**Kick-off: servo motor for our online retrofit kits**

We sell drive-and-motor kits online to small workshops that convert mills, lathes and routers. We need our own flange-mounted AC servo motor with an encoder, 20,000 a year. Aim for USD 75 ex works.

**Ratings.** 1 kW: 4 N m at 2,500 rpm, 10 N m peak. Our drive runs on 220 V AC, gives 4 A continuously and 10 A for seconds, and is set for eight poles. It reads a 2,500-line encoder with index and U, V, W signals. Cogging must stay below 0.08 N m, because it shows on a cut surface. Axes are level, so no holding brake.

**Mounting.** Standard 130 mm square face: pilot 110 h7, 5 mm high; four 9 mm holes on a 145 mm circle. Shaft 22 h6, reaching 57 mm from the face, with a 6 x 6 x 40 key and an M6 end thread. Existing cables plug into YD28 round sockets, four pins for power and fifteen for the encoder.

**Loads.** Belts pull 900 N across the shaft, at the middle of the key. Couplings load it with 450 N along its axis, either way.

**Room.** At most 185 mm behind the mounting face and 140 mm above the shaft axis, without cables. At most 7.5 kg, so that one person can fit it.

**Environment.** Coolant splash, IP65, air up to 40 °C.

**Transit.** It travels by parcel: an 0.8 m drop in its carton, possibly onto the shaft end, must not upset the encoder. The sockets must arrive clean. A workshop must be able to replace the encoder and get its setting back.

**Maker.** An electric-motor shop. There is money for one press tool for the magnetic iron. Windings go in by hand, and every odd piece invites mistakes. Longer motors on the same face will follow and should not need new large tools.

---

**What the numbers ask**

- Power: 4 N m x 262 rad/s = 1,047 W.
- The drive's 4 A must make 4 N m after losses, so the motor needs more than 1 N m per ampere.
- The belt pull acts 34 mm ahead of the face. With bearing centres 14 and 113 mm behind it, the front bearing carries 900 x 147/99 = 1,340 N and the rear one 440 N.

**1. Thirty-six slots for eight poles**

Twelve slots with a coil round each tooth would be quicker to wind. But twelve slots and eight poles cog every 15°. Cancelling that with two magnet rows takes a 7.5° offset, which costs 3.4% of the torque (cos 15° electrical). Thirty-six slots cog every 5°, so 2.5° between the rows is enough and costs 0.4%.

All 36 coils are alike: 14 turns of 1.0 mm wire, spanning four slots. Twelve in series make a phase.

- Voltage at 1,000 rpm: 4.44 x 66.7 Hz x 168 turns x 0.945 x 0.84 mWb = 39.5 V a phase, or 68 V between lines. At 2,500 rpm that is 171 V, against the drive's 220 V; the winding's own drop has yet to be worked out. The flux is an estimate.
- Torque: 3 x 39.5 V / 104.7 rad/s = 1.13 N m/A, so 4 A gives 4.5 N m before losses.
- Heat: a 21 g coil holds 3 m of wire, so a phase is about 1.05 ohm hot, and 3 x 4² x 1.05 is about 50 W.

**2. One press tool for both cores**

The stator sheet is 116.1 mm across with a 72 mm bore. The rotor sheet, 65 mm over its ribs, drops out of that bore. It costs no strip of its own, which serves the price.

Ribs on the rotor sheet space sixteen NdFeB arcs. A tongue in its bore sits 1.25° off a pole. With the front half of the stack turned over, the two rows stand 2.5° apart, from the same tool. Glass tape over the magnets brings the rotor to 70.8 mm and leaves a 0.6 mm gap.

**3. A sawn tube between two cast ends**

A cast body with the flange in one piece would save a joint, but every longer motor would need a new die. We extrude the finned housing in 6063 and saw it to 100 mm; a longer motor is a longer cut. Flange and rear shield are die-cast A380. With the housing and the encoder's cover, these weigh about 1.7 kg by estimate; in cast iron they would add about 3 kg and break the mass limit.

Both ends centre by 116.99 mm spigots in 117 mm registers, each within 0.012 mm either way. The corners are notched so that an M8 head, 13 mm across, clears the housing by 2 mm. The M5 tie screws sit one to a side, off the diagonals, because the mounting bolts occupy those.

**4. Holding the core when it is hot**

The core is shrunk in 0.1 mm tight. Aluminium grows more than steel, so that grip is gone between about 70 and 95 °C. A 14 mm wide recess in the seat therefore holds epoxy: 5,100 mm² x 2 MPa = 10 kN, while peak torque asks 10 N m / 0.058 m = 172 N.

**5. Which bearing locates the shaft**

The front bearing's bore has to pass over a 22 mm shaft, so it is a 6205; the rear is a 6204. The rear one locates, so heat does not push the encoder about. A shoulder and a circlip hold its inner ring; the shield and a steel retainer hold its outer ring. The front one floats on a 147 N wave spring.

The C45 shaft sees 900 N x 48 mm / 1,534 mm³ = 28 MPa at the front bearing. Tripled for the undercut there, it is 84 MPa, against the 250 MPa or so that C45 bears in rotating bending.

**6. An encoder meant to take a knock**

A bearingless encoder is cheaper, but needs its disc held within a few hundredths of a millimetre. We estimate that a 450 N pull moves this shaft 0.13 to 0.17 mm. We buy a hollow-shaft encoder with its own bearings. A 0.2 mm spring plate stops its body turning and lets it follow the shaft; we specify 0.3 mm of end play.

A flat on the 8 mm stub is milled in the same set-up as the keyway and takes the first set screw. A replacement encoder therefore lands within the 10° each way that its slots can trim.

**7. Sockets, leads and earth**

Both sockets in line behind the shield would add some 41 mm to the 166 mm length and pass the 185 mm limit. The power socket therefore stands on the housing. Its solder cups reach 8 mm below its flange and the wall there is 6.5 mm, so a 24 mm high cast block makes the room. Each lead takes a slack turn inside it, so the socket lifts out for soldering.

The earth lead has its own M4 screw in the housing. Two bare feet under the block carry the bond on and limit the gasket's squeeze. Flange, rear shield and cover can be touched too, but anodising and paint in their joints could cut them off from earth. The faces on which they clamp to the housing and to each other must therefore be masked and stay bare, which the model doesn't specify yet. They lie outside the O-rings, so a film of grease goes on at assembly to keep coolant off them. Before the motor is released, the bond of all three to the earth pin must be measured.

The encoder socket sits on the rear cover. Its loom runs once round the inside, so the cover can lie beside the motor while the plug goes in. Rubber caps on straps keep both sockets clean.

**8. Keeping coolant out**

O-rings of 1.5 mm cord close both housing ends, squeezed (117 - 114.6)/2 = 1.2 mm high, or by a fifth. A third seals the cover. Flat nitrile gaskets lie under the block and both sockets. A two-lip seal runs on the ground shaft with its open side outward, so that coolant presses the lip shut.

**Making**

- Housing: extruded, sawn, bored through in one chucking, tapped, anodised, with the seat under the earth lug and the block's feet left bare; both end faces are to be bare too.
- Flange, shield, cover, block: die-cast A380, machined where they fit, seal or take screws, and painted, with the faces that clamp to be masked.
- Core sheets: 96 stator and 96 rotor, 0.5 mm M400-50A, stamped.
- Slot films: PET, cut or formed hot.
- Shaft: turned, knurled, milled, ground.
- Retainer and balance rings: stamped.
- Gaskets and label: die-cut. Caps: moulded EPDM.
- Bought: bearings, seals, magnets, wire, encoder, sockets, screws.

**Assembly**

1. Weld the stator stack, insert films and coils, link, tie and varnish.
2. Put epoxy in the housing's recess, heat the housing and slide the core to its shoulder.
3. Press the front ring and rotor stack onto the shaft, glue the magnets, press on the rear ring, wrap and balance.
4. Fit the front bearing, retainer, rear bearing and circlip. Draw the shield onto the rear bearing with three M4 screws.
5. Guide the rotor in from behind; screw on shield, then wave spring and flange. Press in seal and key.
6. Fit grommet, earth lug, block and power socket.
7. Fit the encoder with its spring plate unstrained. Hold the rotor at electrical zero with direct current, trim the body and clamp it.
8. Screw the encoder socket, with its loom, to the cover on the bench. Plug in the loom, close the cover, test, fit caps and label.

For encoder service, only the cover comes off.

**Check against the brief**

| Target | Verdict |
|---|---|
| 1 kW, 4 N m at 2,500 rpm on 4 A | not shown: 4.5 N m is before losses, on an estimated flux; both have to be worked out, heating tested |
| 10 N m peak on 10 A | 11.3 N m before saturation; to be tested |
| Cogging below 0.08 N m | to be tested |
| Eight poles, encoder signals, sockets | met |
| Sockets clean on arrival | both capped; to be tested with the drop |
| 130 mm face and shaft | met; the 22 mm diameter runs for 50.5 mm, up to a hub shoulder |
| 900 N across | shaft met, 84 MPa at the notch against some 250; bearing life is a weak spot, below |
| 450 N along | rear bearing met: 450 + 147 = 597 N, against 3,300 N, half its static rating; encoder travel to be tested |
| 185 mm behind the face | met, 166 mm |
| 140 mm above the axis | met, 123 mm to the tip of the cap's pull tab |
| 7.5 kg | met, 6.5 kg calculated |
| IP65, 40 °C air, parcel drop | to be tested |
| Encoder replaceable | met; setting it takes a direct-current supply |
| One press tool for the iron; longer motors | met |
| 20,000 a year | not shown; the hours to put in 720,000 coils by hand have to be worked out |
| USD 75 | not costed; served by the shared core tool, the sawn housing and the identical coils |

Weak spots still open:

- At a constant 900 N and 2,500 rpm the front bearing lasts (14,000/1,340)³ million turns, about 7,600 hours. The brief sets no life, and the buyer has yet to say if that will do. If not, a 6305 in a larger hub must go in.
- PET slot films limit the winding to about 130 °C, below what the wire can take, and the fifteen-pin socket has no pin left for a temperature sensor. Should the heat test pass that limit, the films must be aramid. The drive's overload trip is the only guard; its setting is to be agreed with the buyer.
- The seal runs on unhardened steel. Its land needs induction hardening to 55 HRC, which the model lacks.
- The shrunk-in core opens the front register by an estimated 0.03 mm, which loosens its fit. It must be bored smaller by the growth measured on samples.

design.py (build123d, millimetres) builds the pieces and their assembly, and ends with product, the parts list, where each made piece names the folder of its shop programs. Its other words: bodies: what moves as one, the first standing still; joins: how the copies of a body hold; joints: a tree, each at 0 in the pose drawn; cables: drawn only; order: each copy with the way it comes from, and how far; show: about six seconds of the product at work; stands: false if it is held, hung or bolted down; mounted: what a wall, door or bench holds; carries: the load of its use; yearly: how many are made in a year; spec: the ratings, loads, sizes and flows of such a product; drives: what moves each axis; tolerances: datums, sizes and fits that matter, by piece. Part 1 of 2:

FILE: design.py
"""AC servo motor, 130 frame: 1 kW, 4 N m at 2,500 rpm, 220 V, eight poles, 2,500-line encoder."""

from math import atan2, copysign, cos, degrees, radians, sin, sqrt, tan

from build123d import *


# Round pieces are built about z, which points to the rear; y is up. A size that ends in _AT is measured from the mounting face.
DRAFT, CORE_DRAFT = 1, 2
LEAD_IN, CAST_R = 0.5, 0.8
STANDING = (Align.CENTER, Align.CENTER, Align.MIN)
CLEARANCE = {3: 3.4, 4: 4.5, 5: 5.5}
PITCH = {3: 0.5, 4: 0.7, 5: 0.8, 6: 1.0}

# Front flange: the standard face of the 130 servo frame, pilot 110 h7, four holes of 9 on 145
FRAME, FRAME_CORNER, FLANGE_T = 130, 9, 14
AXIS_HEIGHT = FRAME / 2
PILOT_D, PILOT_H, PILOT_CHAMFER = 109.98, 5, 0.8
MOUNT_PCD, MOUNT_D = 145, 9
RECESS_D, RECESS_AT, NOSE_D = 102, 1, 62
RIB_W, RIB_H = 3, 2.5
WALL = 3.5
FRONT_HUB_D, FRONT_HUB_AT = 60, 23
INNER_RIBS, INNER_RIB_H = 8, 7
TIE_PCD, TIE_ANGLE, TIE_L = 136, 59.5, 20
TIE_BORE_D, TIE_BORE_H = 10, 5.5
RIM_WALL, CORING_H, CORING_D, MOUNT_BOSS_D, TIE_BOSS_D = 2.5, 8, 118.6, 16, 11

# Spigots of both end shields, with their O-rings
REGISTER_D, REGISTER_H = 117, 6.5
SPIGOT_D, SPIGOT_H, ROOM_D = 116.99, 6, 110
SPIGOT_BAND = 0.012  # each way, on spigot and register: a transition fit, which centres the rotor
CORD, SPIGOT_RING_D = 1.5, 114
GLAND_D, GLAND_W, GLAND_FROM = 114.6, 2.15, 2

# Housing
HOUSING_L, HOUSING_W, ARM_W, NOTCH_W = 100, 129, 84, 128
FIN_T, FIN_ROOT_D, FIN_TIP_R, FIN_ROOT_R = 1.8, 124, 0.5, 0.8
MIDDLE_LAND, GROOVE_WIDTHS = 6.6, (2.2, 2.2, 2.7, 2.9, 3.2, 3.2, 3.3, 3.3)
GROOVE_DEEPEST = 9
BOSS_GROOVES, BOSS_GROOVE_H, TOP_GROOVES, TOP_STRIP = 2, 2, 4, 43
NOTCH_GROOVES, NOTCH_GROOVE_W, NOTCH_GROOVE_H, NOTCH_PITCH, NOTCH_EDGE = 3, 2, 1, 3.8, 3
SHOULDER_D, TIE_TAP_H, TIE_DRILL_H = 115, 15, 18
TOP = HOUSING_W / 2
LABEL_W, LABEL_L, LABEL_T, LABEL_AT = 40, 33, 0.1, 50.5

# Rear shield
SHIELD_AT, SHIELD_T = FLANGE_T + HOUSING_L, 12
SHIELD_ARM_W, SHIELD_NOTCH_W = 85, 129
REAR_HUB_D, RELIEF_D, SHAFT_HOLE_D, SHIELD_RIBS = 55, 33, 14, 6
SEAT_D, SEAT_H, CENTRING_D, CENTRING_H = 49, 2.5, 29.985, 1.8  # encoder seat: spigot 30 -0.009/-0.020
BOSS_D, SHIELD_CORING_D, SHIELD_BOSS_D, COVER_THREAD = 9, 116, 14, (9.1, 10.2)

# Encoder cover
COVER_AT, COVER_L = SHIELD_AT + SHIELD_T, 40
COVER_D, COVER_BORE_D, COVER_BORE_H, COVER_WALL = 81, 76, 3, 2.5
COVER_SPIGOT_D, COVER_RING_D, REBATE_D, REBATE_H = 75.95, 76, 80.4, 1.2
COVER_FLANGE, COVER_FLANGE_T, COVER_CORNER, COVER_SCREWS, COVER_SCREW_L = 84, 4, 8, 68, 12
TURRET_W, TURRET_TOP, TURRET_POCKET_H = 41, 56, 26
TURRET = Plane((0, TURRET_TOP, COVER_L / 2), x_dir=(-1, 0, 0), z_dir=(0, 1, 0))

# Stator
SHEET, SHEETS, STACK_AT = 0.5, 96, 34
STACK = SHEET * SHEETS
STACK_MIDDLE, STACK_END = STACK_AT + STACK / 2, STACK_AT + STACK
STATOR_D, STATOR_SEAT_D, STATOR_BORE = 116.1, 116, 72
SLOTS, TOOTH_W, SLOT_MOUTH, SLOT_FROM, SLOT_TO = 36, 3.3, 2, 37.2, 48.4
SLOT_PITCH = 360 / SLOTS
# Six notches take the welds; by a seventh, near the top, the shrinking fixture clocks the core to the housing within 1 degree
NOTCH_D, NOTCH_ANGLES = 3, [SLOT_PITCH / 2 + angle for angle in (*range(0, 360, 60), 90)]
BOND_D, BOND_W, BOND_RAMP = 116.3, 14, 1
# Liner, wedge and separator are channels of one film; the legs of the last two lap the liner by LAP
FILM, FILM_PLAY, LAP, LAP_PLAY, CUFF, SEPARATOR_CUFF = 0.25, 0.02, 3, 0.2, 2.5, 4.5
LINER_FROM, LINER_INSIDE = SLOT_FROM + FILM_PLAY, FILM_PLAY + FILM
COIL_SPAN, SEPARATOR_FROM = 4, 44.6
END_TURN, END_TURN_ARC, NEAR_TURN_R, DEEP_TURN_R = 18, 8.6, (38, 44.1), (45.1, 51)
BEND_Z, NOSE_Z, CROWN_Z = STACK / 2 + SEPARATOR_CUFF + 0.2, STACK / 2 + END_TURN - 4, STACK / 2 + END_TURN  # from the middle of the stack
COIL_TAPE_T = 0.15
BARRIER_D, BARRIER_FROM, BARRIER_W = 2 * (SEPARATOR_FROM - FILM_PLAY), CUFF + LAP_PLAY + FILM_PLAY, 11
PHASE_BELTS = "UUvWWuVVw"  # one pole pair; a small letter is a coil that is connected backward
TAPE_W, TAPE_T, TAPE_FROM, TAPE_BORE = 5, 0.3, 8, 2 * (DEEP_TURN_R[1] + COIL_TAPE_T)
LINK_D, LINK_RADII, LEAD_D, LEAD_RADIUS, CORE_D = 1.3, {"U": 41, "V": 43, "W": 45}, 2.4, 47, 0.9
SLACK = {"U": (9.5, -405, 13, 10), "V": (7, 315, 11.5, 11.5), "W": (14.5, 405, 15, 9.5), "earth": (12, -315, 14.5, 10)}  # radius, turn, first and last height

# Rotor
POLES, ROTOR_D, ROTOR_BORE = 8, 63, 28
LIGHTENING_PCD, LIGHTENING_D = 43, 7
MAGNET_T, MAGNET_ARC, MAGNET_ROWS, MAGNET_SKEW, GLUE = 3.5, 36, 2, 2.5, 0.03
# Ribs between the magnets set the pole pitch. The tongue in the bore stands half the skew off a pole, and the front half of the stack is turned over
POLE_PITCH = 360 / POLES
POLE_RIB_H, POLE_RIB_ARC = 1, POLE_PITCH - MAGNET_ARC - 0.3
TONGUE_W, TONGUE_TIP, TONGUE_R, TONGUE_WAY_W, TONGUE_WAY_FLOOR = 3.95, 13.1, 0.3, 4, 12.8
WRAP_D = 70.8
RING_D, RING_T, BALANCE_HOLES, BALANCE_PCD, BALANCE_D = 69, 3, 12, 55, 4

# Bearings as bore, outside, width, outside of the inner ring
FRONT_BEARING, FRONT_BEARING_AT = (25, 52, 15, 33.6), 6.5  # 6205
REAR_BEARING, REAR_BEARING_AT = (20, 47, 14, 28.6), 106  # 6204
REAR_BEARING_END = REAR_BEARING_AT + REAR_BEARING[2]
FRONT_BORE, REAR_BORE = FRONT_BEARING[1] + 0.015, REAR_BEARING[1] + 0.012  # the middle of H7
SPRING_D, SPRING_BORE, SPRING_T, SPRING_H, WAVES, SPRING_NIP = 51.8, 44, 0.6, 2.5, 4, 0.1
SPRING_AT = FRONT_BEARING_AT - SPRING_H
RETAINER_D, RETAINER_BORE, RETAINER_T, RETAINER_PCD, RETAINER_SCREW_L = 68, 40, 4, 58, 25
RETAINER_AT, RETAINER_NIP = REAR_BEARING_AT - RETAINER_T, 0.25  # the outer ring stands proud of its hub, so the retainer always clamps it
SEAL_D, SEAL_W, SEAL_AT, SEAL_WEB_D = 40, 7, -4.5, 32  # ISO 6194 lip seal 25 x 40 x 7

# Shaft: end 22 h6 with a DIN 6885 keyway, 6 P9, and an M6 centre thread
SHAFT_D, SHAFT_OUT, END_THREAD_H, END_DRILL_H, END_SINK_D = 21.995, 57, 20, 24, 7.5
HUB_STOP_D, HUB_STOP_AT = 24.5, -PILOT_H - 1.5  # a pulley or coupling seats here, clear of the flange's nose
KEY_W, KEY_L, KEY_FROM, KEYWAY_W, KEYWAY_H, KEY_ANGLE = 6, 40, 3, 5.98, 3.5, -10
SEAL_LAND_D, FRONT_SEAT_D, COLLAR_D, KNURL_D, REAR_SHOULDER_D, REAR_SEAT_D = 24.96, 25.01, 32, 28.08, 26, 20.01
NECK_D, NECK_AT, STUB_D, STUB_END = 12, 124, 7.99, 146
CLIP_GROOVE_D, CLIP_GROOVE_W, CLIP_T = 19, 1.3, 1.2  # DIN 471 for 20
UNDERCUT_W, UNDERCUT_H, CENTRE_D = 2, 0.25, 3
COLLAR_AT, COLLAR_END, KNURL_END = FRONT_BEARING_AT + FRONT_BEARING[2], STACK_AT - RING_T, STACK_END + RING_T + 1
KEY_AT, KEYWAY_FLOOR = KEY_FROM + KEY_L / 2 - SHAFT_OUT, round(SHAFT_D) / 2 - KEYWAY_H
KEYWAY = Plane((0, KEYWAY_FLOOR, KEY_AT), x_dir=(0, 0, 1), z_dir=(0, 1, 0))
TONGUE_WAY_FROM, TONGUE_WAY_TO = STACK_AT - TONGUE_WAY_W / 2, KNURL_END + 6
FLAT_X, FLAT_R = -3.5, 1.5  # on the stub, for the encoder's first set screw

# Hollow-shaft encoder, 48 size: its own bearings keep the disc at its gap, and its spring plate follows the shaft's end play
ENCODER_AT = COVER_AT + SEAT_H
ENCODER_D, ENCODER_PCD, ENCODER_FROM, ENCODER_FOOT, ENCODER_POST = 47.4, 41.5, 4, 11, 21
HUB_D, HUB_FROM, DISC_D, DISC_BORE, DISC_FROM, DISC_T = 20, 11.5, 34, 14, 18.5, 1
SLEEVE_D, BALL_D, BALL_ROWS, BALL_PLAY, RACE_GAP, RACE_BOSS_D = 14, 2, (5, 9), 0.05, 0.3, 22
TETHER_T, TETHER_H, TETHER_D, TETHER_BORE, TETHER_W, TETHER_PAD_D = 0.2, 3, 33, 26, 14, 3.5
# It takes a stub of 8 g5, 15 long or more from the spigot's face; the flat ties its U, V and W tracks to the magnets
STUB_AT = ENCODER_AT + CENTRING_H
FLAT_AT = ENCODER_AT + 7
SET_SCREW_FROM, SET_SCREW_L, ENCODER_SCREW_L = 15, 6, 5
SET_SCREWS = {180: -FLAT_X, 270: STUB_D / 2}  # angle: radius of the tip
BOARD_D, BOARD_T, BOARD_SCREW_PCD, POST_ANGLES, WALL_ANGLES = ENCODER_D - 1, 1.6, 42, (204, 336), (58, 122)
CHIP, CHIP_PLACES = (4, 10, 1.6), ((11, 3, 0), (-11, 3, 0), (0, 14, 90))
HEADER, HEADER_Y, PLUG, PLUG_PITCH = (7, 13, 5), -13, (9, 11, 3.4), 1.25
PLUG_IN_HEADER = (1 - HEADER[0] / 2, 0, (HEADER[2] - PLUG[2]) / 2)
LOOM_R, LOOM_ANGLES, LOOM_FROM, LOOM_TO = 25, range(-10, 411, 30), 156, 160

# Power block, sockets (YD28 flange pattern) and caps
BLOCK_W, BLOCK_H, BLOCK_CORNER, BLOCK_AT = 42, 24, 2.5, 93
PLINTH_H, PLINTH_STEP = 2.2, 0.25
POCKET_W, POCKET_DIAGONAL, BLOCK_FLOOR, CORNER_CORES = 33.6, 35.5, 3.8, (32, 5.5, 14)
BLOCK_FEET, BLOCK_SEAT_D, BLOCK_SEAT = (30, 19), 7, 3.5  # bare feet and screw seats, which earth the block
WINDOW, WINDOW_CORNER, BLOCK_SCREWS, BLOCK_TAP_H, BLOCK_DRILL_H = (15.6, 30), 4, (24, 12), 5.5, 6.3
LEAD_HOLE_D, LEAD_HOLE_AT, EARTH_AT = 12, 100.5, 87.5
GROMMET_D, GROMMET_BORE, GROMMET_GROOVE, GROMMET_LIP_D, GROMMET_LIP_T = 12.5, 8, 7, 13.6, 1
LUG_T, LUG_REACH, LUG_H, LOCK_WASHER_T, EARTH_SCREW_L = 0.8, 6.5, 7, 0.6, 8
GASKET_T, GASKET_FITTED, GASKET_HOLE_D, GASKET_BORE = 1, 0.8, 3.2, 28
SOCKET_W, SOCKET_T, SOCKET_CORNER, SOCKET_SCREWS, SHELL_D, SHELL_H = 39.5, 3, 2.5, 30, 31, 21
INSERT_D, INSERT_H, CUP_H = 25, 4, 4
SEMS_L, SEMS_WASHERS, M3_TAP_H, M3_DRILL_H = 10, 1, 6.1, 7
CAP_WALL, CAP_GRIP, CAP_SKIRT, CAP_LIP_D = 1.5, 0.4, 14.5, 35.5
CAP_DISH_D, CAP_DISH_H = 31, 0.4
STRAP_W, STRAP_OUT, EYE_T = 7, 25, 1.2
SPACER_D, SPACER_T = 4.5, 1  # in the eye of a cap, so that its screw bears on metal
TAB_W, TAB_L, TAB_ANGLE = 7, 9.5, 52


def polar(r, angle):
    return r * cos(radians(angle)), r * sin(radians(angle))


def lean(height, draft=DRAFT):
    """How far a drafted wall of that height leans."""
    return height * tan(radians(draft))


def corners(across, along=None):
    along = along or across
    return [(across / 2, along / 2), (-across / 2, along / 2), (-across / 2, -along / 2), (across / 2, -along / 2)]


TIE_HOLES = [polar(TIE_PCD / 2, TIE_ANGLE + 90 * k) for k in range(4)]
MOUNT_HOLES = [polar(MOUNT_PCD / 2, 45 + 90 * k) for k in range(4)]
RETAINER_HOLES = [polar(RETAINER_PCD / 2, 90 + 120 * k) for k in range(3)]
ENCODER_HOLES = [(ENCODER_PCD / 2, 0), (-ENCODER_PCD / 2, 0)]
POWER_PINS = {"earth": (0, -5.5), "U": (-5.5, 0), "V": (0, 5.5), "W": (5.5, 0)}  # pins 1 to 4
SIGNAL_PINS = [polar(8.5, 18 + 36 * k) for k in range(10)] + [polar(3.8, 90 + 72 * k) for k in range(5)]


def round_corner(before, corner, after):
    """Start, middle and end of the arc that rounds a corner (u, v, radius); a sharp corner (u, v) is its own start and end."""
    at = Vector(corner[:2])
    if len(corner) == 2:
        return [at]
    back, ahead = (Vector(before[:2]) - at).normalized(), (Vector(after[:2]) - at).normalized()
    half, radius = radians(back.get_angle(ahead) / 2), corner[2]
    return [at + back * (radius / tan(half)), at + (back + ahead).normalized() * (radius / sin(half) - radius), at + ahead * (radius / tan(half))]


def outline(points, plane=Plane.XY):
    """A closed sketch through corners (u, v), or (u, v, radius) where they are rounded."""
    bends = [round_corner(points[k - 1], p, points[(k + 1) % len(points)]) for k, p in enumerate(points)]
    edges = []
    for k, bend in enumerate(bends):
        if (bends[k - 1][-1] - bend[0]).length > 1e-6:
            edges.append(Edge.make_line(bends[k - 1][-1], bend[0]))
        if len(bend) == 3:
            edges.append(Edge.make_three_point_arc(*bend))
    with BuildSketch(plane) as sketch:
        add(Face(Wire(edges)))
    return sketch.sketch


def half_section(points):
    """The sketch of a round feature, through corners (radius, z)."""
    return outline(points, Plane.XZ)


def four_ways(points):
    """The corners of one side, repeated on all four."""
    turned = []
    for _ in range(4):
        turned += points
        points = [(-p[1], p[0], *p[2:]) for p in points]
    return turned


def notched_square(width, arm, notch, radius):
    """Corners of a square with four arms, notched to clear the mounting bolts."""
    root = notch / sqrt(2) - arm / 2
    return four_ways([(root, -arm / 2, 1), (width / 2, -arm / 2, radius), (width / 2, arm / 2, radius), (root, arm / 2, 1)])


def pocket_corners():
    """The eight-sided pocket under a socket, which leaves metal for the four screws."""
    flat = POCKET_DIAGONAL / sqrt(2) - POCKET_W / 2
    return four_ways([(POCKET_W / 2, -flat, 3), (POCKET_W / 2, flat, 3)])


def flank(half_width, floor, top):
    """Corners of one drafted side of a rib or boss, from inside the floor up over the radius at its root."""
    root, way = half_width + lean(abs(top - floor), CORE_DRAFT), copysign(1, top - floor)
    return [(root + 1, floor - way), (root + 1, floor - 0.05 * way), (root, floor - 0.05 * way, CAST_R), (half_width, top)]


def rib(floor, top, angle, start, end):
    """A rib that stands on z = floor and runs along the radius at that angle."""
    *side, tip = flank(RIB_W / 2, floor, top)
    side.append((*tip, CAST_R))
    plane = Plane(origin=polar(start, angle), x_dir=polar(1, angle + 90), z_dir=polar(1, angle))
    with BuildPart() as part:
        extrude(outline(side + [(-p[0], *p[1:]) for p in reversed(side)], plane), end - start, dir=polar(1, angle))
    return part.part


def boss(diameter, floor, top):
    """A round boss that stands on z = floor."""
    side = flank(diameter / 2, floor, top)
    with BuildPart() as part:
        revolve(half_section([(0, side[0][1]), *side, (0, top)]), Axis.Z)
    return part.part


def spigot_section(face, way):
    """The spigot of an end shield, standing on z = face, with its O-ring groove and lead-in."""
    r, gland = SPIGOT_D / 2, GLAND_D / 2
    steps = [(0, 0), (r, 0), (r, GLAND_FROM), (gland, GLAND_FROM), (gland, GLAND_FROM + GLAND_W), (r, GLAND_FROM + GLAND_W),
             (r, SPIGOT_H - LEAD_IN), (r - LEAD_IN, SPIGOT_H), (0, SPIGOT_H)]
    return half_section([(radius, face + way * z) for radius, z in steps])


def coring(rim, top, ring_d, bosses, ribs):
    """The drafted pockets that go down from z = top inside a rim; they leave a ring, bosses (places, diameter) and ribs (angle, end) standing."""
    floor = top - CORING_H
    with BuildPart() as pockets:
        extrude(outline(rim, Plane.XY.offset(top)), -CORING_H, taper=CORE_DRAFT)
        fillet(pockets.faces().sort_by(Axis.Z)[0].edges(), CAST_R)
        for places, diameter in [([(0, 0)], ring_d), *bosses]:
            with Locations(*places):
                add(boss(diameter, floor, top), mode=Mode.SUBTRACT)
        add([rib(floor, top + 1, angle + 90 * k, ring_d / 2 - 1, end) for angle, end in ribs for k in range(4)], mode=Mode.SUBTRACT)
    return pockets.part


def flange_coring():
    rim = [(x, y, FRAME_CORNER - RIM_WALL) for x, y in corners(FRAME - 2 * RIM_WALL - 2 * lean(FLANGE_T))]
    return coring(rim, FLANGE_T, CORING_D, [(MOUNT_HOLES, MOUNT_BOSS_D), (TIE_HOLES, TIE_BOSS_D)], [(45, FRAME / sqrt(2)), (TIE_ANGLE, TIE_PCD / 2)])


def shield_coring():
    rim = notched_square(*(size - 2 * RIM_WALL - 2 * lean(SHIELD_T) for size in (FRAME, SHIELD_ARM_W, SHIELD_NOTCH_W)), 1.5)
    return coring(rim, SHIELD_T, SHIELD_CORING_D, [(TIE_HOLES, SHIELD_BOSS_D)], [(TIE_ANGLE, TIE_PCD / 2)])


def make_front_flange():
    floor, rim, bore = RECESS_AT + WALL, FLANGE_T + SPIGOT_H, FRONT_BORE / 2
    with BuildPart() as flange:
        with BuildSketch():
            RectangleRounded(FRAME, FRAME, FRAME_CORNER)
        extrude(amount=FLANGE_T, taper=DRAFT)
        add(flange_coring(), mode=Mode.SUBTRACT)
        revolve(half_section([(0, 0), (PILOT_D / 2, 0), (PILOT_D / 2, PILOT_CHAMFER - PILOT_H), (PILOT_D / 2 - PILOT_CHAMFER, -PILOT_H), (0, -PILOT_H)]), Axis.Z)
        revolve(spigot_section(FLANGE_T, 1), Axis.Z)
        # Recess in the pilot, with four ribs on the diagonals
        slope, nose, wall = lean(PILOT_H + RECESS_AT, 5), NOSE_D / 2, RECESS_D / 2
        revolve(half_section([(nose - 1, -PILOT_H - 1), (nose - 1, -PILOT_H), (nose, -PILOT_H, CAST_R), (nose + slope, RECESS_AT, 1.5), (wall - slope, RECESS_AT, 1.5),
                              (wall, -PILOT_H, CAST_R), (wall + 1, -PILOT_H), (wall + 1, -PILOT_H - 1)]), Axis.Z, mode=Mode.SUBTRACT)
        add([rib(RECESS_AT, RECESS_AT - RIB_H, angle, NOSE_D / 2 - 1, RECESS_D / 2 + 1) for angle in range(45, 360, 90)])
        # Room for the end turns, bearing hub and inner ribs
        revolve(half_section([(0, floor), (ROOM_D / 2 - lean(rim - floor, CORE_DRAFT), floor, 1.5), (ROOM_D / 2, rim), (0, rim)]), Axis.Z, mode=Mode.SUBTRACT)
        add(boss(FRONT_HUB_D, floor, FRONT_HUB_AT))
        add([rib(floor, floor + INNER_RIB_H, k * 360 / INNER_RIBS, FRONT_HUB_D / 2 - 1, ROOM_D / 2 + 0.5) for k in range(INNER_RIBS)])
        # Seal seat and bearing seat, 52 H7
        revolve(half_section([(0, -PILOT_H), (SEAL_D / 2 + LEAD_IN, -PILOT_H), (SEAL_D / 2, LEAD_IN - PILOT_H), (SEAL_D / 2, SEAL_AT + SEAL_W),
                              (SEAL_WEB_D / 2, SEAL_AT + SEAL_W), (SEAL_WEB_D / 2, SPRING_AT), (bore, SPRING_AT), (bore, FRONT_HUB_AT - LEAD_IN),
                              (bore + LEAD_IN, FRONT_HUB_AT), (0, FRONT_HUB_AT)]), Axis.Z, mode=Mode.SUBTRACT)
        with BuildSketch():
            with Locations(*MOUNT_HOLES):
                Circle(MOUNT_D / 2)
            with Locations(*TIE_HOLES):
                Circle(CLEARANCE[5] / 2)
        extrude(amount=FLANGE_T, mode=Mode.SUBTRACT)
        with BuildSketch():
            with Locations(*TIE_HOLES):
                Circle(TIE_BORE_D / 2)
        extrude(amount=TIE_BORE_H, mode=Mode.SUBTRACT)
    return flange.part


def housing_corners():
    """Corners of the extruded section, anticlockwise, each with its radius."""
    edge, grooves = MIDDLE_LAND / 2, []
    for width in GROOVE_WIDTHS:
        grooves.append((edge, edge + width))
        edge += width + FIN_T
    root = NOTCH_W / sqrt(2) - ARM_W / 2
    points = []
    for side in ("left", "top", "right", "bottom"):
        # The underside has the fins of the two sides
        row = [(max(a, TOP_STRIP / 2), b) for a, b in grooves[-TOP_GROOVES:]] if side == "top" else grooves
        half = {}
        for way in (-1, 1):
            half[way] = []
            for k, (a, b) in enumerate(row):
                floor = max(sqrt((FIN_ROOT_D / 2) ** 2 - a ** 2), TOP - GROOVE_DEEPEST)
                if way < 0 and k >= len(row) - BOSS_GROOVES:
                    floor = TOP - BOSS_GROOVE_H
                half[way] += [(TOP, a, FIN_TIP_R), (floor, a, FIN_ROOT_R), (floor, b, FIN_ROOT_R), (TOP, b, FIN_TIP_R)]
            half[way].append((TOP, ARM_W / 2, 1))
            for k in range(NOTCH_GROOVES):
                a = TOP - NOTCH_EDGE - k * NOTCH_PITCH + NOTCH_GROOVE_W / 2
                b, floor = a - NOTCH_GROOVE_W, ARM_W / 2 - NOTCH_GROOVE_H
                half[way] += [(a, ARM_W / 2, 0.4), (a, floor, 0.5), (b, floor, 0.5), (b, ARM_W / 2, 0.4)]
            half[way].append((root, ARM_W / 2, 1))
        points += [(u, -v, r) for u, v, r in reversed(half[-1])] + half[1]
        points = [(v, -u, r) for u, v, r in points]
    return points


def housing_bore():
    """Corners (diameter, z) from the front: a register, the stator's shoulder, its seat with the recess for the epoxy, and the rear register."""
    shoulder, middle, rear = STACK_AT - FLANGE_T, STACK_MIDDLE - FLANGE_T, HOUSING_L - REGISTER_H
    start, end = middle - BOND_W / 2, middle + BOND_W / 2
    return [(REGISTER_D + 2 * LEAD_IN, 0), (REGISTER_D, 2 * LEAD_IN), (REGISTER_D, REGISTER_H), (SHOULDER_D, REGISTER_H), (SHOULDER_D, shoulder),
            (STATOR_SEAT_D, shoulder), (STATOR_SEAT_D, start - BOND_RAMP), (BOND_D, start), (BOND_D, end), (STATOR_SEAT_D, end + BOND_RAMP),
            (STATOR_SEAT_D, rear - LEAD_IN), (REGISTER_D, rear), (REGISTER_D, HOUSING_L - 2 * LEAD_IN), (REGISTER_D + 2 * LEAD_IN, HOUSING_L)]


def make_housing():
    with BuildPart() as housing:
        extrude(outline(housing_corners()), HOUSING_L)
        revolve(half_section([(0, 0), *[(d / 2, z) for d, z in housing_bore()], (0, HOUSING_L)]), Axis.Z, mode=Mode.SUBTRACT)
        for end in (Plane.XY.rotated((0, 180, 0)), Plane.XY.offset(HOUSING_L)):
            with Locations(*[Location((x, y, end.origin.Z), end.location.orientation) for x, y in TIE_HOLES]):
                add(tapped_hole(5, TIE_TAP_H, TIE_DRILL_H), mode=Mode.SUBTRACT)
        # Under the block: its screws, the earth screw and the way for the leads
        top = Plane((0, TOP, -FLANGE_T), x_dir=(-1, 0, 0), z_dir=(0, 1, 0))
        with Locations(*[top.location * Pos(x, BLOCK_AT + y) for x, y in corners(*BLOCK_SCREWS)]):
            add(tapped_hole(3, BLOCK_TAP_H, BLOCK_DRILL_H), mode=Mode.SUBTRACT)
        with BuildSketch(top):
            with Locations((0, LEAD_HOLE_AT)):
                Circle(LEAD_HOLE_D / 2)
            with Locations((0, EARTH_AT)):
                Circle(4 / 2)
        extrude(amount=-(TOP - STATOR_SEAT_D / 2 + 2), mode=Mode.SUBTRACT)
    return housing.part


def tapped_hole(size, tapped, drilled):
    """A blind metric thread that goes down from z = 0, with the rest of its core hole."""
    core = (size - PITCH[size]) / 2
    with BuildPart() as hole:
        revolve(half_section([(0, 0), (size / 2, 0), (size / 2, -tapped), (core, -tapped), (core, -drilled), (0, -drilled - lean(core, 20))]), Axis.Z)
    return hole.part


def make_rear_shield():
    floor, bore = SHIELD_T - WALL, REAR_BORE / 2
    hub_end, shoulder = REAR_BEARING_AT + RETAINER_NIP - SHIELD_AT, REAR_BEARING_END - SHIELD_AT
    seat = SHIELD_T + SEAT_H
    with BuildPart() as shield:
        extrude(outline(notched_square(FRAME, SHIELD_ARM_W, SHIELD_NOTCH_W, 2)), SHIELD_T, taper=DRAFT)
        fillet(shield.faces().sort_by(Axis.Z)[-1].edges(), CAST_R)
        add(shield_coring(), mode=Mode.SUBTRACT)
        revolve(spigot_section(0, -1), Axis.Z)
        revolve(half_section([(0, floor), (ROOM_D / 2 - lean(floor + SPIGOT_H, CORE_DRAFT), floor, 1.5), (ROOM_D / 2, -SPIGOT_H), (0, -SPIGOT_H)]), Axis.Z, mode=Mode.SUBTRACT)
        add(boss(REAR_HUB_D, floor, hub_end))
        add([rib(floor, 0, 90 + k * 360 / SHIELD_RIBS, REAR_HUB_D / 2 - 1, ROOM_D / 2 + 0.5) for k in range(SHIELD_RIBS)])
        # Bosses for the screws of the retainer and of the cover
        with Locations(*RETAINER_HOLES):
            add(boss(BOSS_D, floor, hub_end))
        with Locations(*corners(COVER_SCREWS)):
            add(boss(BOSS_D, floor, 0))
        add([rib(floor, 1, angle, COVER_SCREWS / sqrt(2), ROOM_D / 2 + 0.5) for angle in range(45, 360, 90)])
        # Spigot of the cover, and the encoder's seat
        ring = COVER_SPIGOT_D / 2
        revolve(half_section([(ring - WALL, SHIELD_T), (ring, SHIELD_T), (ring, seat - LEAD_IN), (ring - LEAD_IN, seat), (ring - WALL + lean(SEAT_H, 10), seat)]), Axis.Z)
        revolve(half_section([(0, SHIELD_T), (SEAT_D / 2 + lean(SEAT_H, 10), SHIELD_T), (SEAT_D / 2, seat), (CENTRING_D / 2, seat), (CENTRING_D / 2, seat + CENTRING_H - LEAD_IN),
                              (CENTRING_D / 2 - LEAD_IN, seat + CENTRING_H), (0, seat + CENTRING_H)]), Axis.Z)
        # Bearing seat, 47 H7, and room for the circlip
        revolve(half_section([(0, hub_end), (bore + LEAD_IN, hub_end), (bore, hub_end + LEAD_IN), (bore, shoulder), (RELIEF_D / 2, shoulder), (RELIEF_D / 2, SHIELD_T),
                              (SHAFT_HOLE_D / 2, SHIELD_T), (SHAFT_HOLE_D / 2, seat + CENTRING_H), (0, seat + CENTRING_H)]), Axis.Z, mode=Mode.SUBTRACT)
        with Locations(*[(x, y, SHIELD_T) for x, y in TIE_HOLES]):
            CounterBoreHole(CLEARANCE[5] / 2, TIE_BORE_D / 2, TIE_BORE_H, SHIELD_T)
        with Locations(*[(x, y, SHIELD_T) for x, y in RETAINER_HOLES]):
            Hole(CLEARANCE[4] / 2)
        with Locations(*[(x, y, SHIELD_T) for x, y in corners(COVER_SCREWS)]):
            add(tapped_hole(4, *COVER_THREAD), mode=Mode.SUBTRACT)
        with Locations(*[(x, y, seat) for x, y in ENCODER_HOLES]):
            add(tapped_hole(3, M3_TAP_H, M3_DRILL_H), mode=Mode.SUBTRACT)
    return shield.part


def cover_room():
    """The half section of the cover's inside, as it is cast."""
    mouth, depth = COVER_BORE_D / 2 - 0.4, COVER_L - COVER_WALL
    return [(0, 0), (mouth, 0), (mouth - lean(depth, CORE_DRAFT), depth, 1.5), (0, depth)]


def make_encoder_cover():
    with BuildPart() as cover:
        with BuildSketch():
            RectangleRounded(COVER_FLANGE, COVER_FLANGE, COVER_CORNER)
        extrude(amount=COVER_FLANGE_T, taper=CORE_DRAFT)
        *side, end = flank(COVER_D / 2 - lean(COVER_L, CORE_DRAFT), COVER_FLANGE_T, COVER_L)
        revolve(half_section([(0, side[0][1]), *side, (*end, 4), (0, COVER_L)]), Axis.Z)
        # Turret of the encoder socket
        slim = TURRET_W / 2 - lean(COVER_L)
        turret = [(-TURRET_W / 2, 0), (TURRET_W / 2, 0), (slim, COVER_L, 2), (-slim, COVER_L, 2)]
        extrude(outline(turret, Plane.XZ), TURRET_TOP, dir=(0, 1, 0))
        revolve(half_section(cover_room()), Axis.Z, mode=Mode.SUBTRACT)
        extrude(outline(pocket_corners(), TURRET), -TURRET_POCKET_H, taper=CORE_DRAFT, mode=Mode.SUBTRACT)
        # Rebate for the O-ring, and the bore that centres on the shield
        revolve(half_section([(0, 0), (REBATE_D / 2, 0), (REBATE_D / 2, REBATE_H), (COVER_BORE_D / 2, REBATE_H), (COVER_BORE_D / 2, COVER_BORE_H), (0, COVER_BORE_H)]),
                Axis.Z, mode=Mode.SUBTRACT)
        with Locations(*corners(COVER_SCREWS)):
            Hole(CLEARANCE[4] / 2)
        with Locations(*[TURRET.location * Pos(x, y) for x, y in corners(SOCKET_SCREWS)]):
            add(tapped_hole(3, M3_TAP_H, M3_DRILL_H), mode=Mode.SUBTRACT)
    return cover.part


def block_coring():
    spacing, diameter, depth = CORNER_CORES
    with BuildPart() as cores:
        with BuildSketch():
            with Locations(*corners(spacing)):
                Circle(diameter / 2)
        extrude(amount=depth, taper=3)
    return cores.part


def block_feet(height, stock=0.0):
    """Two feet beside the window; they pass through the gasket and stand on the housing."""
    with BuildPart() as feet:
        with BuildSketch():
            Rectangle(*(size + 2 * stock for size in BLOCK_FEET))
            Rectangle(WINDOW[0], BLOCK_W, mode=Mode.SUBTRACT)
        extrude(amount=-height)
    return feet.part


def make_power_block():
    with BuildPart() as block:
        with BuildSketch():
            RectangleRounded(BLOCK_W, BLOCK_W, BLOCK_CORNER)
        extrude(amount=PLINTH_H, taper=DRAFT)
        with BuildSketch():
            RectangleRounded(BLOCK_W - 2 * PLINTH_STEP, BLOCK_W - 2 * PLINTH_STEP, BLOCK_CORNER - PLINTH_STEP)
        extrude(amount=BLOCK_H, taper=DRAFT)
        add(block_feet(GASKET_FITTED))
        add(block_coring(), mode=Mode.SUBTRACT)
        # Pocket for the leads, with a window and four screw holes in its floor
        extrude(outline(pocket_corners(), Plane.XY.offset(BLOCK_H)), BLOCK_FLOOR - BLOCK_H, taper=CORE_DRAFT, mode=Mode.SUBTRACT)
        fillet(block.faces().filter_by_position(Axis.Z, BLOCK_FLOOR - 0.1, BLOCK_FLOOR + 0.1).edges(), 0.5)
        with BuildSketch(Plane.XY.offset(BLOCK_FLOOR)):
            RectangleRounded(*WINDOW, WINDOW_CORNER)
        extrude(amount=-BLOCK_FLOOR, taper=CORE_DRAFT, mode=Mode.SUBTRACT)
        with Locations(*[(x, y, BLOCK_FLOOR) for x, y in corners(*BLOCK_SCREWS)]):
            CounterBoreHole(CLEARANCE[3] / 2, BLOCK_SEAT_D / 2, BLOCK_FLOOR - BLOCK_SEAT, BLOCK_FLOOR + GASKET_FITTED)
        with Locations(*[(x, y, BLOCK_H) for x, y in corners(SOCKET_SCREWS)]):
            add(tapped_hole(3, M3_TAP_H, M3_DRILL_H), mode=Mode.SUBTRACT)
    return block.part


def shaft_front():
    """Corners (diameter, z) of the shaft, from the output end to the collar."""
    undercut = FRONT_SEAT_D - 2 * UNDERCUT_H
    return [(SHAFT_D - 2, -SHAFT_OUT), (SHAFT_D, 1 - SHAFT_OUT), (SHAFT_D, HUB_STOP_AT), (HUB_STOP_D, HUB_STOP_AT), (SEAL_LAND_D, HUB_STOP_AT + 1),
            (SEAL_LAND_D, FRONT_BEARING_AT - 1), (FRONT_SEAT_D, FRONT_BEARING_AT), (FRONT_SEAT_D, COLLAR_AT - UNDERCUT_W), (undercut, COLLAR_AT - UNDERCUT_W),
            (undercut, COLLAR_AT), (COLLAR_D - 1, COLLAR_AT), (COLLAR_D, COLLAR_AT + LEAD_IN), (COLLAR_D, COLLAR_END)]


def shaft_rear():
    """Corners (diameter, z) of the shaft, from the collar to the encoder stub."""
    undercut, clip = REAR_SEAT_D - 2 * UNDERCUT_H, REAR_BEARING_END + CLIP_GROOVE_W
    return [(KNURL_D, COLLAR_END), (KNURL_D, KNURL_END), (REAR_SHOULDER_D, KNURL_END + 3), (REAR_SHOULDER_D, REAR_BEARING_AT), (undercut, REAR_BEARING_AT),
            (undercut, REAR_BEARING_AT + UNDERCUT_W), (REAR_SEAT_D, REAR_BEARING_AT + UNDERCUT_W), (REAR_SEAT_D, REAR_BEARING_END), (CLIP_GROOVE_D, REAR_BEARING_END),
            (CLIP_GROOVE_D, clip), (REAR_SEAT_D, clip), (REAR_SEAT_D, NECK_AT - LEAD_IN), (REAR_SEAT_D - 1, NECK_AT), (NECK_D, NECK_AT), (NECK_D, STUB_AT),
            (STUB_D, STUB_AT), (STUB_D, STUB_END - LEAD_IN), (STUB_D - 1, STUB_END)]


def make_shaft():
    with BuildPart() as shaft:
        revolve(half_section([(0, -SHAFT_OUT), *[(d / 2, z) for d, z in shaft_front() + shaft_rear()], (0, STUB_END)]), Axis.Z)
        with Locations(Location((0, 0, -SHAFT_OUT), (180, 0, 0))):
            add(tapped_hole(6, END_THREAD_H, END_DRILL_H), mode=Mode.SUBTRACT)
        # Centres of 60 degrees at both ends
        revolve(half_section([(0, -SHAFT_OUT), (END_SINK_D / 2, -SHAFT_OUT), (0, lean(END_SINK_D / 2, 60) - SHAFT_OUT)]), Axis.Z, mode=Mode.SUBTRACT)
        revolve(half_section([(0, STUB_END), (CENTRE_D / 2, STUB_END), (0, STUB_END - lean(CENTRE_D / 2, 60))]), Axis.Z, mode=Mode.SUBTRACT)
        with BuildSketch(KEYWAY):
            SlotOverall(KEY_L, KEYWAY_W)
        extrude(amount=KEYWAY_H + 1, mode=Mode.SUBTRACT)
        # The way for the rotor's tongue, in line with the key, and the flat on the stub
        with BuildSketch(Plane((0, TONGUE_WAY_FLOOR, (TONGUE_WAY_FROM + TONGUE_WAY_TO) / 2), KEYWAY.x_dir, KEYWAY.z_dir)):
            SlotOverall(TONGUE_WAY_TO - TONGUE_WAY_FROM, TONGUE_WAY_W)
        extrude(amount=KEYWAY_H, mode=Mode.SUBTRACT)
        with BuildSketch(Plane((FLAT_X - FLAT_R, 0, (FLAT_AT + STUB_END) / 2), KEYWAY.x_dir, KEYWAY.z_dir)):
            SlotCenterToCenter(STUB_END - FLAT_AT, 2 * FLAT_R)
        extrude(amount=STUB_D / 2, both=True, mode=Mode.SUBTRACT)
    return shaft.part


def slot_half_width(x, inset=0.0):
    """Half the width of a stator slot at radius x, between teeth with parallel sides."""
    return lean(x, SLOT_PITCH / 2) - (TOOTH_W / 2 + inset) / cos(radians(SLOT_PITCH / 2))


def slot_end_radius(inset=0.0):
    return SLOT_TO * sin(radians(SLOT_PITCH / 2)) - TOOTH_W / 2 - inset


def slot_sketch(start, inset=0.0):
    """The slot on +x, from radius start to its round end, inset from the iron."""
    radius = slot_end_radius(inset)
    x, y = polar(radius, 90 + SLOT_PITCH / 2)
    with BuildSketch() as slot:
        with BuildLine():
            Polyline((SLOT_TO + x, y), (start, slot_half_width(start, inset)), (start, -slot_half_width(start, inset)), (SLOT_TO + x, -y))
            ThreePointArc((SLOT_TO + x, -y), (SLOT_TO + radius, 0), (SLOT_TO + x, y))
        make_face()
    return slot.sketch


def make_stator_lamination():
    slot = slot_sketch(SLOT_FROM)
    with BuildPart() as lamination:
        with BuildSketch():
            Circle(STATOR_D / 2)
            Circle(STATOR_BORE / 2, mode=Mode.SUBTRACT)
            with PolarLocations(0, SLOTS):
                add(slot, mode=Mode.SUBTRACT)
            with PolarLocations(SLOT_FROM - 1, SLOTS):
                Rectangle(3, SLOT_MOUTH, mode=Mode.SUBTRACT)
            with Locations(*[polar(STATOR_D / 2, angle) for angle in NOTCH_ANGLES]):
                Circle(NOTCH_D / 2, mode=Mode.SUBTRACT)
        extrude(amount=SHEET)
    return lamination.part


def make_slot_liner():
    outer, inner = slot_sketch(LINER_FROM, FILM_PLAY), slot_sketch(LINER_FROM - 1, LINER_INSIDE)
    with BuildPart() as liner:
        with BuildSketch():
            add(outer)
            add(inner, mode=Mode.SUBTRACT)
        extrude(amount=STACK / 2 + CUFF, both=True)
    return liner.part


def slot_part(start, end, inset, *radius):
    """The part of the slot on +x between two radii, inset from the iron; a radius rounds its corners at the start."""
    side = [(start, slot_half_width(start, inset), *radius), (end, slot_half_width(end, inset))]
    return outline([(x, -y, *r) for x, y, *r in side] + side[::-1])


def slot_channel(start, cuff):
    """A channel of film with its back at the radius start; its legs point outward and lie against the liner."""
    inset = LINER_INSIDE + FILM_PLAY
    outer, inner = slot_part(start, start + LAP, inset, 2 * FILM), slot_part(start + FILM, start + LAP + 1, inset + FILM, FILM)
    with BuildPart() as channel:
        with BuildSketch():
            add(outer)
            add(inner, mode=Mode.SUBTRACT)
        extrude(amount=STACK / 2 + cuff, both=True)
    return channel.part


def make_slot_wedge():
    """It lies under the tooth tips and closes the liner over the upper coil."""
    return slot_channel(LINER_FROM, CUFF)


def make_phase_separator():
    """It caps the lower coil in the slots that two phases share, and reaches on over the phase barriers."""
    return slot_channel(SEPARATOR_FROM, SEPARATOR_CUFF)


def make_phase_barrier():
    """A band through the eyes of all coils; it parts the two layers where they cross in the end turns."""
    return ring(BARRIER_D, BARRIER_D - 2 * FILM, BARRIER_W)


def bundle(inner, outer, arc, turn, z, grow=0.0):
    """The section of a bundle of wires in the end turn, between two radii; grow is what lies on it, and counts double across a slanting leg."""
    inner, outer, arc = inner - grow, outer + grow, arc + degrees(4 * grow / inner)
    points = [polar(inner, turn - arc / 2), polar(outer, turn - arc / 2), polar(outer, turn + arc / 2), polar(inner, turn + arc / 2)]
    return outline(points, Plane.XY.offset(z))


def end_turn(grow=0.0):
    """Two legs that slant together from their slots, and the nose that joins them."""
    reach, knee, inner, outer = COIL_SPAN * SLOT_PITCH / 2, BEND_Z + 1.5, NEAR_TURN_R[0], DEEP_TURN_R[1]
    leg = [(0.65, 1, BEND_Z), (1, 0.9, knee), (1, 0.45, (knee + NOSE_Z) / 2), (1, 0, NOSE_Z)]  # share of the arc, share of the reach, z
    nose = [(0, 1, NOSE_Z), (0.7, 0.85, CROWN_Z - 1.5), (2.2, 0.6, CROWN_Z)]  # inset, share of the arc, z
    with BuildPart() as turn:
        for way, radii in ((-1, NEAR_TURN_R), (1, DEEP_TURN_R)):
            loft([bundle(*radii, END_TURN_ARC * arc, way * reach * share, z, grow) for arc, share, z in leg], ruled=True)
        loft([bundle(inner + inset, outer - inset, END_TURN_ARC * arc, 0, z, grow) for inset, arc, z in nose], ruled=True)
    return turn.part


def coil_side(room, start):
    """The section of the wires in a part of the slot, where the channel whose back is at the radius start caps them."""
    inset, tips = LINER_INSIDE + FILM_PLAY, start + LAP + LAP_PLAY
    under, capped = slot_part(start + FILM + FILM_PLAY, tips, inset + FILM + FILM_PLAY, FILM), slot_part(start - 1, tips, 0)
    with BuildSketch() as side:
        add(room)
        add(capped, mode=Mode.SUBTRACT)
        add(under)
    return side.sketch


def make_coil():
    """A lap coil with its nose on +x: one side lies by the bore, the other at the bottom of the slot four further on."""
    reach, inset, cuff = COIL_SPAN * SLOT_PITCH / 2, LINER_INSIDE + FILM_PLAY, STACK / 2 + CUFF + LAP_PLAY
    near = coil_side(slot_part(LINER_FROM, SEPARATOR_FROM - FILM_PLAY, inset), LINER_FROM).rotate(Axis.Z, -reach)
    deep = coil_side(slot_sketch(SEPARATOR_FROM, inset), SEPARATOR_FROM).rotate(Axis.Z, reach)
    with BuildPart() as coil:
        extrude(near, cuff, dir=(0, 0, 1))
        extrude(bundle(*NEAR_TURN_R, END_TURN_ARC * 0.65, -reach, cuff), BEND_Z - cuff)
        extrude(deep, BEND_Z, dir=(0, 0, 1))
        add(end_turn())
        mirror(about=Plane.XY)
    return coil.part


def make_rear_coil_tape():
    """Tape round both legs and the nose of an end turn; the leads leave at its crown."""
    with BuildPart() as tape:
        add(end_turn(COIL_TAPE_T))
        extrude(bundle(NEAR_TURN_R[1] - 1, DEEP_TURN_R[0] + 1, END_TURN_ARC, 0, NOSE_Z), -COIL_TAPE_T)
        add(end_turn(FILM_PLAY), mode=Mode.SUBTRACT)
    return tape.part


def make_front_coil_tape():
    return mirror(make_rear_coil_tape(), Plane.XY)


def ring(outside, bore, height):
    with BuildPart() as part:
        with BuildSketch():
            Circle(outside / 2)
            Circle(bore / 2, mode=Mode.SUBTRACT)
        extrude(amount=height)
    return part.part


def make_binding_tape():
    return ring(TAPE_BORE + 2 * TAPE_T, TAPE_BORE, TAPE_W)


def pole_rib(angle):
    """Corners of the rib at that angle, anticlockwise from its foot."""
    foot, tip, half = ROTOR_D / 2, ROTOR_D / 2 + POLE_RIB_H, POLE_RIB_ARC / 2
    return [polar(foot, angle - half), (*polar(tip, angle - half), 0.3), (*polar(tip, angle + half), 0.3), polar(foot, angle + half)]


POLE_RIB_ANGLES = [(k + 0.5) * POLE_PITCH + MAGNET_SKEW / 2 for k in range(POLES)]


def make_rotor_lamination():
    ribs = [outline(pole_rib(angle)) for angle in POLE_RIB_ANGLES]
    with BuildPart() as lamination:
        with BuildSketch():
            Circle(ROTOR_D / 2)
            add(ribs)
            Circle(ROTOR_BORE / 2, mode=Mode.SUBTRACT)
            with Locations((0, TONGUE_TIP)):
                RectangleRounded(TONGUE_W, TONGUE_W, TONGUE_R, align=(Align.CENTER, Align.MIN))
            with PolarLocations(LIGHTENING_PCD / 2, POLES):
                Circle(LIGHTENING_D / 2, mode=Mode.SUBTRACT)
        extrude(amount=SHEET)
    return lamination.part


def make_balance_ring():
    with BuildPart() as balance:
        with BuildSketch():
            Circle(RING_D / 2)
            Circle(ROTOR_BORE / 2, mode=Mode.SUBTRACT)
            with PolarLocations(BALANCE_PCD / 2, BALANCE_HOLES):
                Circle(BALANCE_D / 2, mode=Mode.SUBTRACT)
        extrude(amount=RING_T)
    return balance.part


def make_magnet():
    inner, outer, length = ROTOR_D / 2 + GLUE, ROTOR_D / 2 + MAGNET_T, STACK / MAGNET_ROWS
    with BuildPart() as magnet:
        revolve(half_section([(inner, 0), (outer, 0), (outer, length), (inner, length)]), Axis.Z, MAGNET_ARC)
    return magnet.part


def make_rotor_wrap():
    return ring(WRAP_D, ROTOR_D + 2 * MAGNET_T, STACK)


def make_bearing_retainer():
    with BuildPart() as retainer:
        with BuildSketch():
            Circle(RETAINER_D / 2)
            Circle(RETAINER_BORE / 2, mode=Mode.SUBTRACT)
            with Locations(*RETAINER_HOLES):
                Circle(4 / 2, mode=Mode.SUBTRACT)
        extrude(amount=RETAINER_T)
    return retainer.part


def race(land, width, play=0.0):
    """The groove in an inner ring, in which the balls run."""
    return [(land / 2 + play, width / 2 - 2.2), (land / 2 - 1.6 + play, width / 2, 2.5), (land / 2 + play, width / 2 + 2.2)]


def make_inner_ring(bearing):
    bore, _, width, land = bearing
    with BuildPart() as inner:
        revolve(half_section([(bore / 2, 0, 0.6), (land / 2, 0), *race(land, width), (land / 2, width), (bore / 2, width, 0.6)]), Axis.Z)
    return inner.part


def make_outer_ring(bearing):
    """The outer ring, with the balls and both seals."""
    _, outside, width, land = bearing
    seal, lip = outside / 2 - 4, land / 2 + 0.3
    with BuildPart() as outer:
        revolve(half_section([(lip, 0.3), (seal, 0.3), (seal, 0), (outside / 2, 0, 1), (outside / 2, width, 1), (seal, width), (seal, width - 0.3), (lip, width - 0.3),
                              *race(land, width, 0.02)[::-1]]), Axis.Z)
    return outer.part


def make_wave_spring():
    """A gap-type wave spring, as fitted: 2.5 high, 3.7 when free."""
    def section(angle):
        z = (SPRING_H + 2 * SPRING_NIP - SPRING_T) * (1 - cos(radians(WAVES * angle))) / 2 - SPRING_NIP
        points = [(SPRING_BORE / 2, z), (SPRING_D / 2, z), (SPRING_D / 2, z + SPRING_T), (SPRING_BORE / 2, z + SPRING_T)]
        return half_section(points).rotate(Axis.Z, angle)

    with BuildPart() as spring:
        loft([section(22.5 + 11.25 * k) for k in range(1, 32)])
    return spring.part


def make_circlip():
    with BuildPart() as clip:
        with BuildSketch():
            with Locations((0, -0.5)):
                Circle(CLIP_GROOVE_D / 2 + 2.1)
            with Locations((2.8, 11.2), (-2.8, 11.2)):
                Circle(2.2)
                Circle(1, mode=Mode.SUBTRACT)
            Circle(CLIP_GROOVE_D / 2, mode=Mode.SUBTRACT)
            Rectangle(1.6, 15, align=(Align.CENTER, Align.MIN), mode=Mode.SUBTRACT)
        extrude(amount=CLIP_T)
    return clip.part


def make_lip_seal():
    """Its open side and sprung lip face outward, so that water, oil and the suction of a cooling motor press the lip shut; grease lies between the two lips."""
    case, lip = SEAL_D / 2 + 0.1, SEAL_LAND_D / 2 - 0.15
    with BuildPart() as seal:
        revolve(half_section([(lip + 1, 1), (lip + 2.8, 1, 0.5), (lip + 2.8, 3), (lip + 2.2, 3.4), (lip + 2.2, 4.8, 0.5), (case - 2, 4.8, 0.5), (case - 2, 0), (case, 0, 0.5),
                              (case, SEAL_W - 1), (case - 0.5, SEAL_W), (lip, SEAL_W), (lip, SEAL_W - 0.4), (lip + 1.2, 5.5), (lip + 1.2, 4.6), (lip, 2.6), (lip, 2.2)]), Axis.Z)
    return seal.part


def make_o_ring(bore):
    with BuildPart() as o_ring:
        Torus((bore + CORD) / 2, CORD / 2)
    return o_ring.part

def make_key():
    with BuildPart() as key:
        with BuildSketch():
            SlotOverall(KEY_L, KEY_W)
        extrude(amount=KEY_W)
        chamfer(key.faces().sort_by(Axis.Z)[-1].edges() + key.faces().sort_by(Axis.Z)[0].edges(), 0.25)
    return key.part


def encoder_notches():
    """The ways through board and body to the two screws of the spring plate."""
    with BuildSketch() as notches:
        with Locations(*[(x * 1.1, y) for x, y in ENCODER_HOLES]):
            RectangleRounded(11, 11, 3)
    return notches.sketch


def encoder_races(land, play=0.0):
    """Corners of the encoder's two ball tracks, on a land of that radius."""
    tip = (SLEEVE_D - BALL_D) / 2 + play
    return [corner for z in BALL_ROWS for corner in ((land, z - land + tip), (tip, z, BALL_D / 2), (land, z + land - tip))]


def make_encoder_spring_plate():
    """A ring on two cranked, slotted feet: stiff about the axis and soft along it."""
    leg, toe, under = TETHER_D / 2, SEAT_D / 2, TETHER_H - TETHER_T
    crank = [(0, TETHER_H), (leg, TETHER_H, 5 * TETHER_T), (leg, TETHER_T, 4 * TETHER_T), (toe, TETHER_T), (toe, 0),
             (leg - TETHER_T, 0, 5 * TETHER_T), (leg - TETHER_T, under, 4 * TETHER_T), (0, under)]
    with BuildPart() as plate:
        extrude(outline(crank, Plane.XZ), TETHER_W / 2, both=True)
        mirror(about=Plane.YZ)
        with BuildSketch(Plane.XY.offset(under)):
            Circle(TETHER_D / 2)
            Rectangle(SEAT_D, TETHER_W, mode=Mode.SUBTRACT)
        extrude(amount=TETHER_T)
        with BuildSketch():
            Circle(SEAT_D / 2 - LEAD_IN)
            Circle(TETHER_BORE / 2, mode=Mode.SUBTRACT)
            for angle in (0, 180):
                SlotArc(CenterArc((0, 0), ENCODER_PCD / 2, angle - 10, 20), 3.2, mode=Mode.SUBTRACT)
        extrude(amount=TETHER_H, mode=Mode.INTERSECT)
    return plate.part


def make_encoder_body():
    """A foot with the two bearings and two pads, to which the spring plate is riveted, and a wall and two posts that carry the board."""
    notches, lip = encoder_notches(), SLEEVE_D / 2 + RACE_GAP
    with BuildPart() as body:
        with BuildSketch(Plane.XY.offset(ENCODER_FROM)):
            Circle(ENCODER_D / 2)
        extrude(amount=ENCODER_FOOT - ENCODER_FROM)
        with BuildSketch(Plane.XY.offset(TETHER_H)):
            Circle(RACE_BOSS_D / 2)
            with PolarLocations((TETHER_D + TETHER_BORE) / 4, 2, start_angle=90):
                Circle(TETHER_PAD_D / 2)
        extrude(amount=ENCODER_FROM - TETHER_H)
        revolve(half_section([(0, TETHER_H), (lip, TETHER_H), *encoder_races(lip, BALL_PLAY), (lip, ENCODER_FOOT), (0, ENCODER_FOOT)]), Axis.Z, mode=Mode.SUBTRACT)
        wall = half_section([(DISC_D / 2 + 1, ENCODER_FOOT), (BOARD_D / 2, ENCODER_FOOT), (BOARD_D / 2, ENCODER_POST), (DISC_D / 2 + 1, ENCODER_POST)])
        for start, arc in ((40, 100), *[(angle - 6, 12) for angle in POST_ANGLES]):
            revolve(wall.rotate(Axis.Z, start), Axis.Z, arc)
        # The lamp, under the rim of the disc
        with Locations((0, DISC_D / 2 - 1, ENCODER_FOOT)):
            Box(10, 7, DISC_FROM - ENCODER_FOOT - 1, align=STANDING)
        extrude(notches, ENCODER_POST, mode=Mode.SUBTRACT)
    return body.part


def make_encoder_board():
    """The board with its light sensor, small parts and screws."""
    notches = encoder_notches()
    with BuildPart() as board:
        with BuildSketch():
            Circle(BOARD_D / 2)
            Circle(STUB_D / 2 + 0.6, mode=Mode.SUBTRACT)
            add(notches, mode=Mode.SUBTRACT)
        extrude(amount=BOARD_T)
        with Locations((0, DISC_D / 2 - 2.5, -0.9)):
            Box(8, 5, 0.9, align=STANDING)
        with Locations(*[(x, y, BOARD_T) for x in (-11, -8, 8, 11) for y in (10.5, 13)]):
            Box(2, 1.25, 0.8, align=STANDING)
        with Locations(*[(*polar(BOARD_SCREW_PCD / 2, angle), BOARD_T) for angle in WALL_ANGLES + POST_ANGLES]):
            Cylinder(1.7, 1.4, align=STANDING)
    return board.part


def make_encoder_chip():
    """An SO-16 package: two line drivers and the comparator."""
    with BuildPart() as chip:
        Box(*CHIP, align=STANDING)
        with GridLocations(1, 1.27, 1, 8):
            Box(CHIP[0] + 2, 0.4, 0.6, align=STANDING)
    return chip.part


def make_encoder_plug(tight=0.04):
    with BuildPart() as plug:
        Box(PLUG[0], PLUG[1] + tight, PLUG[2], align=(Align.MIN, Align.CENTER, Align.MIN))
        with Locations((0, 2, PLUG[2])):
            Box(PLUG[0], 1.5, 0.4, align=(Align.MIN, Align.CENTER, Align.MIN))
    return plug.part


def make_encoder_header():
    with BuildPart() as header:
        Box(*HEADER, align=STANDING)
        with Locations(PLUG_IN_HEADER):
            add(make_encoder_plug(tight=0), mode=Mode.SUBTRACT)
    return header.part


def make_encoder_hub():
    bore, sleeve, top = round(STUB_D) / 2 + 0.005, SLEEVE_D / 2, DISC_FROM + DISC_T + 1
    with BuildPart() as hub:
        revolve(half_section([(bore, TETHER_H), (sleeve, TETHER_H), *encoder_races(sleeve), (sleeve, HUB_FROM), (HUB_D / 2, HUB_FROM), (HUB_D / 2, DISC_FROM),
                              (DISC_BORE / 2, DISC_FROM), (DISC_BORE / 2, top), (bore, top)]), Axis.Z)
        for angle in SET_SCREWS:
            with BuildSketch(Plane((0, 0, SET_SCREW_FROM), z_dir=polar(1, angle))):
                Circle(3 / 2)
            extrude(amount=HUB_D, mode=Mode.SUBTRACT)
    return hub.part


def make_encoder_disc():
    return ring(DISC_D, DISC_BORE, DISC_T)


def make_socket(pins, pin_d):
    """A round flange socket; its flange stands on z = 0 and its solder cups point down."""
    top, face = SOCKET_T + SHELL_H, SOCKET_T + 6
    with BuildPart() as socket:
        with BuildSketch():
            RectangleRounded(SOCKET_W, SOCKET_W, SOCKET_CORNER)
            with Locations(*corners(SOCKET_SCREWS)):
                Circle(3.2 / 2, mode=Mode.SUBTRACT)
        extrude(amount=SOCKET_T)
        revolve(half_section([(0, -INSERT_H), (INSERT_D / 2, -INSERT_H), (INSERT_D / 2, SOCKET_T), (SHELL_D / 2, SOCKET_T), (SHELL_D / 2, top - 1), (SHELL_D / 2 - 1, top),
                              (INSERT_D / 2 + 1, top), (INSERT_D / 2 + 1, face), (0, face)]), Axis.Z)
        # Key, pins and solder cups
        with Locations((0, -INSERT_D / 2 - 1, face)):
            Box(2.5, 2.5, top - face - 2, align=STANDING)
        with BuildSketch(Plane.XY.offset(-INSERT_H - CUP_H)):
            with Locations(*pins):
                Circle(pin_d / 2)
        extrude(amount=INSERT_H + CUP_H + face + 10)
    return socket.part
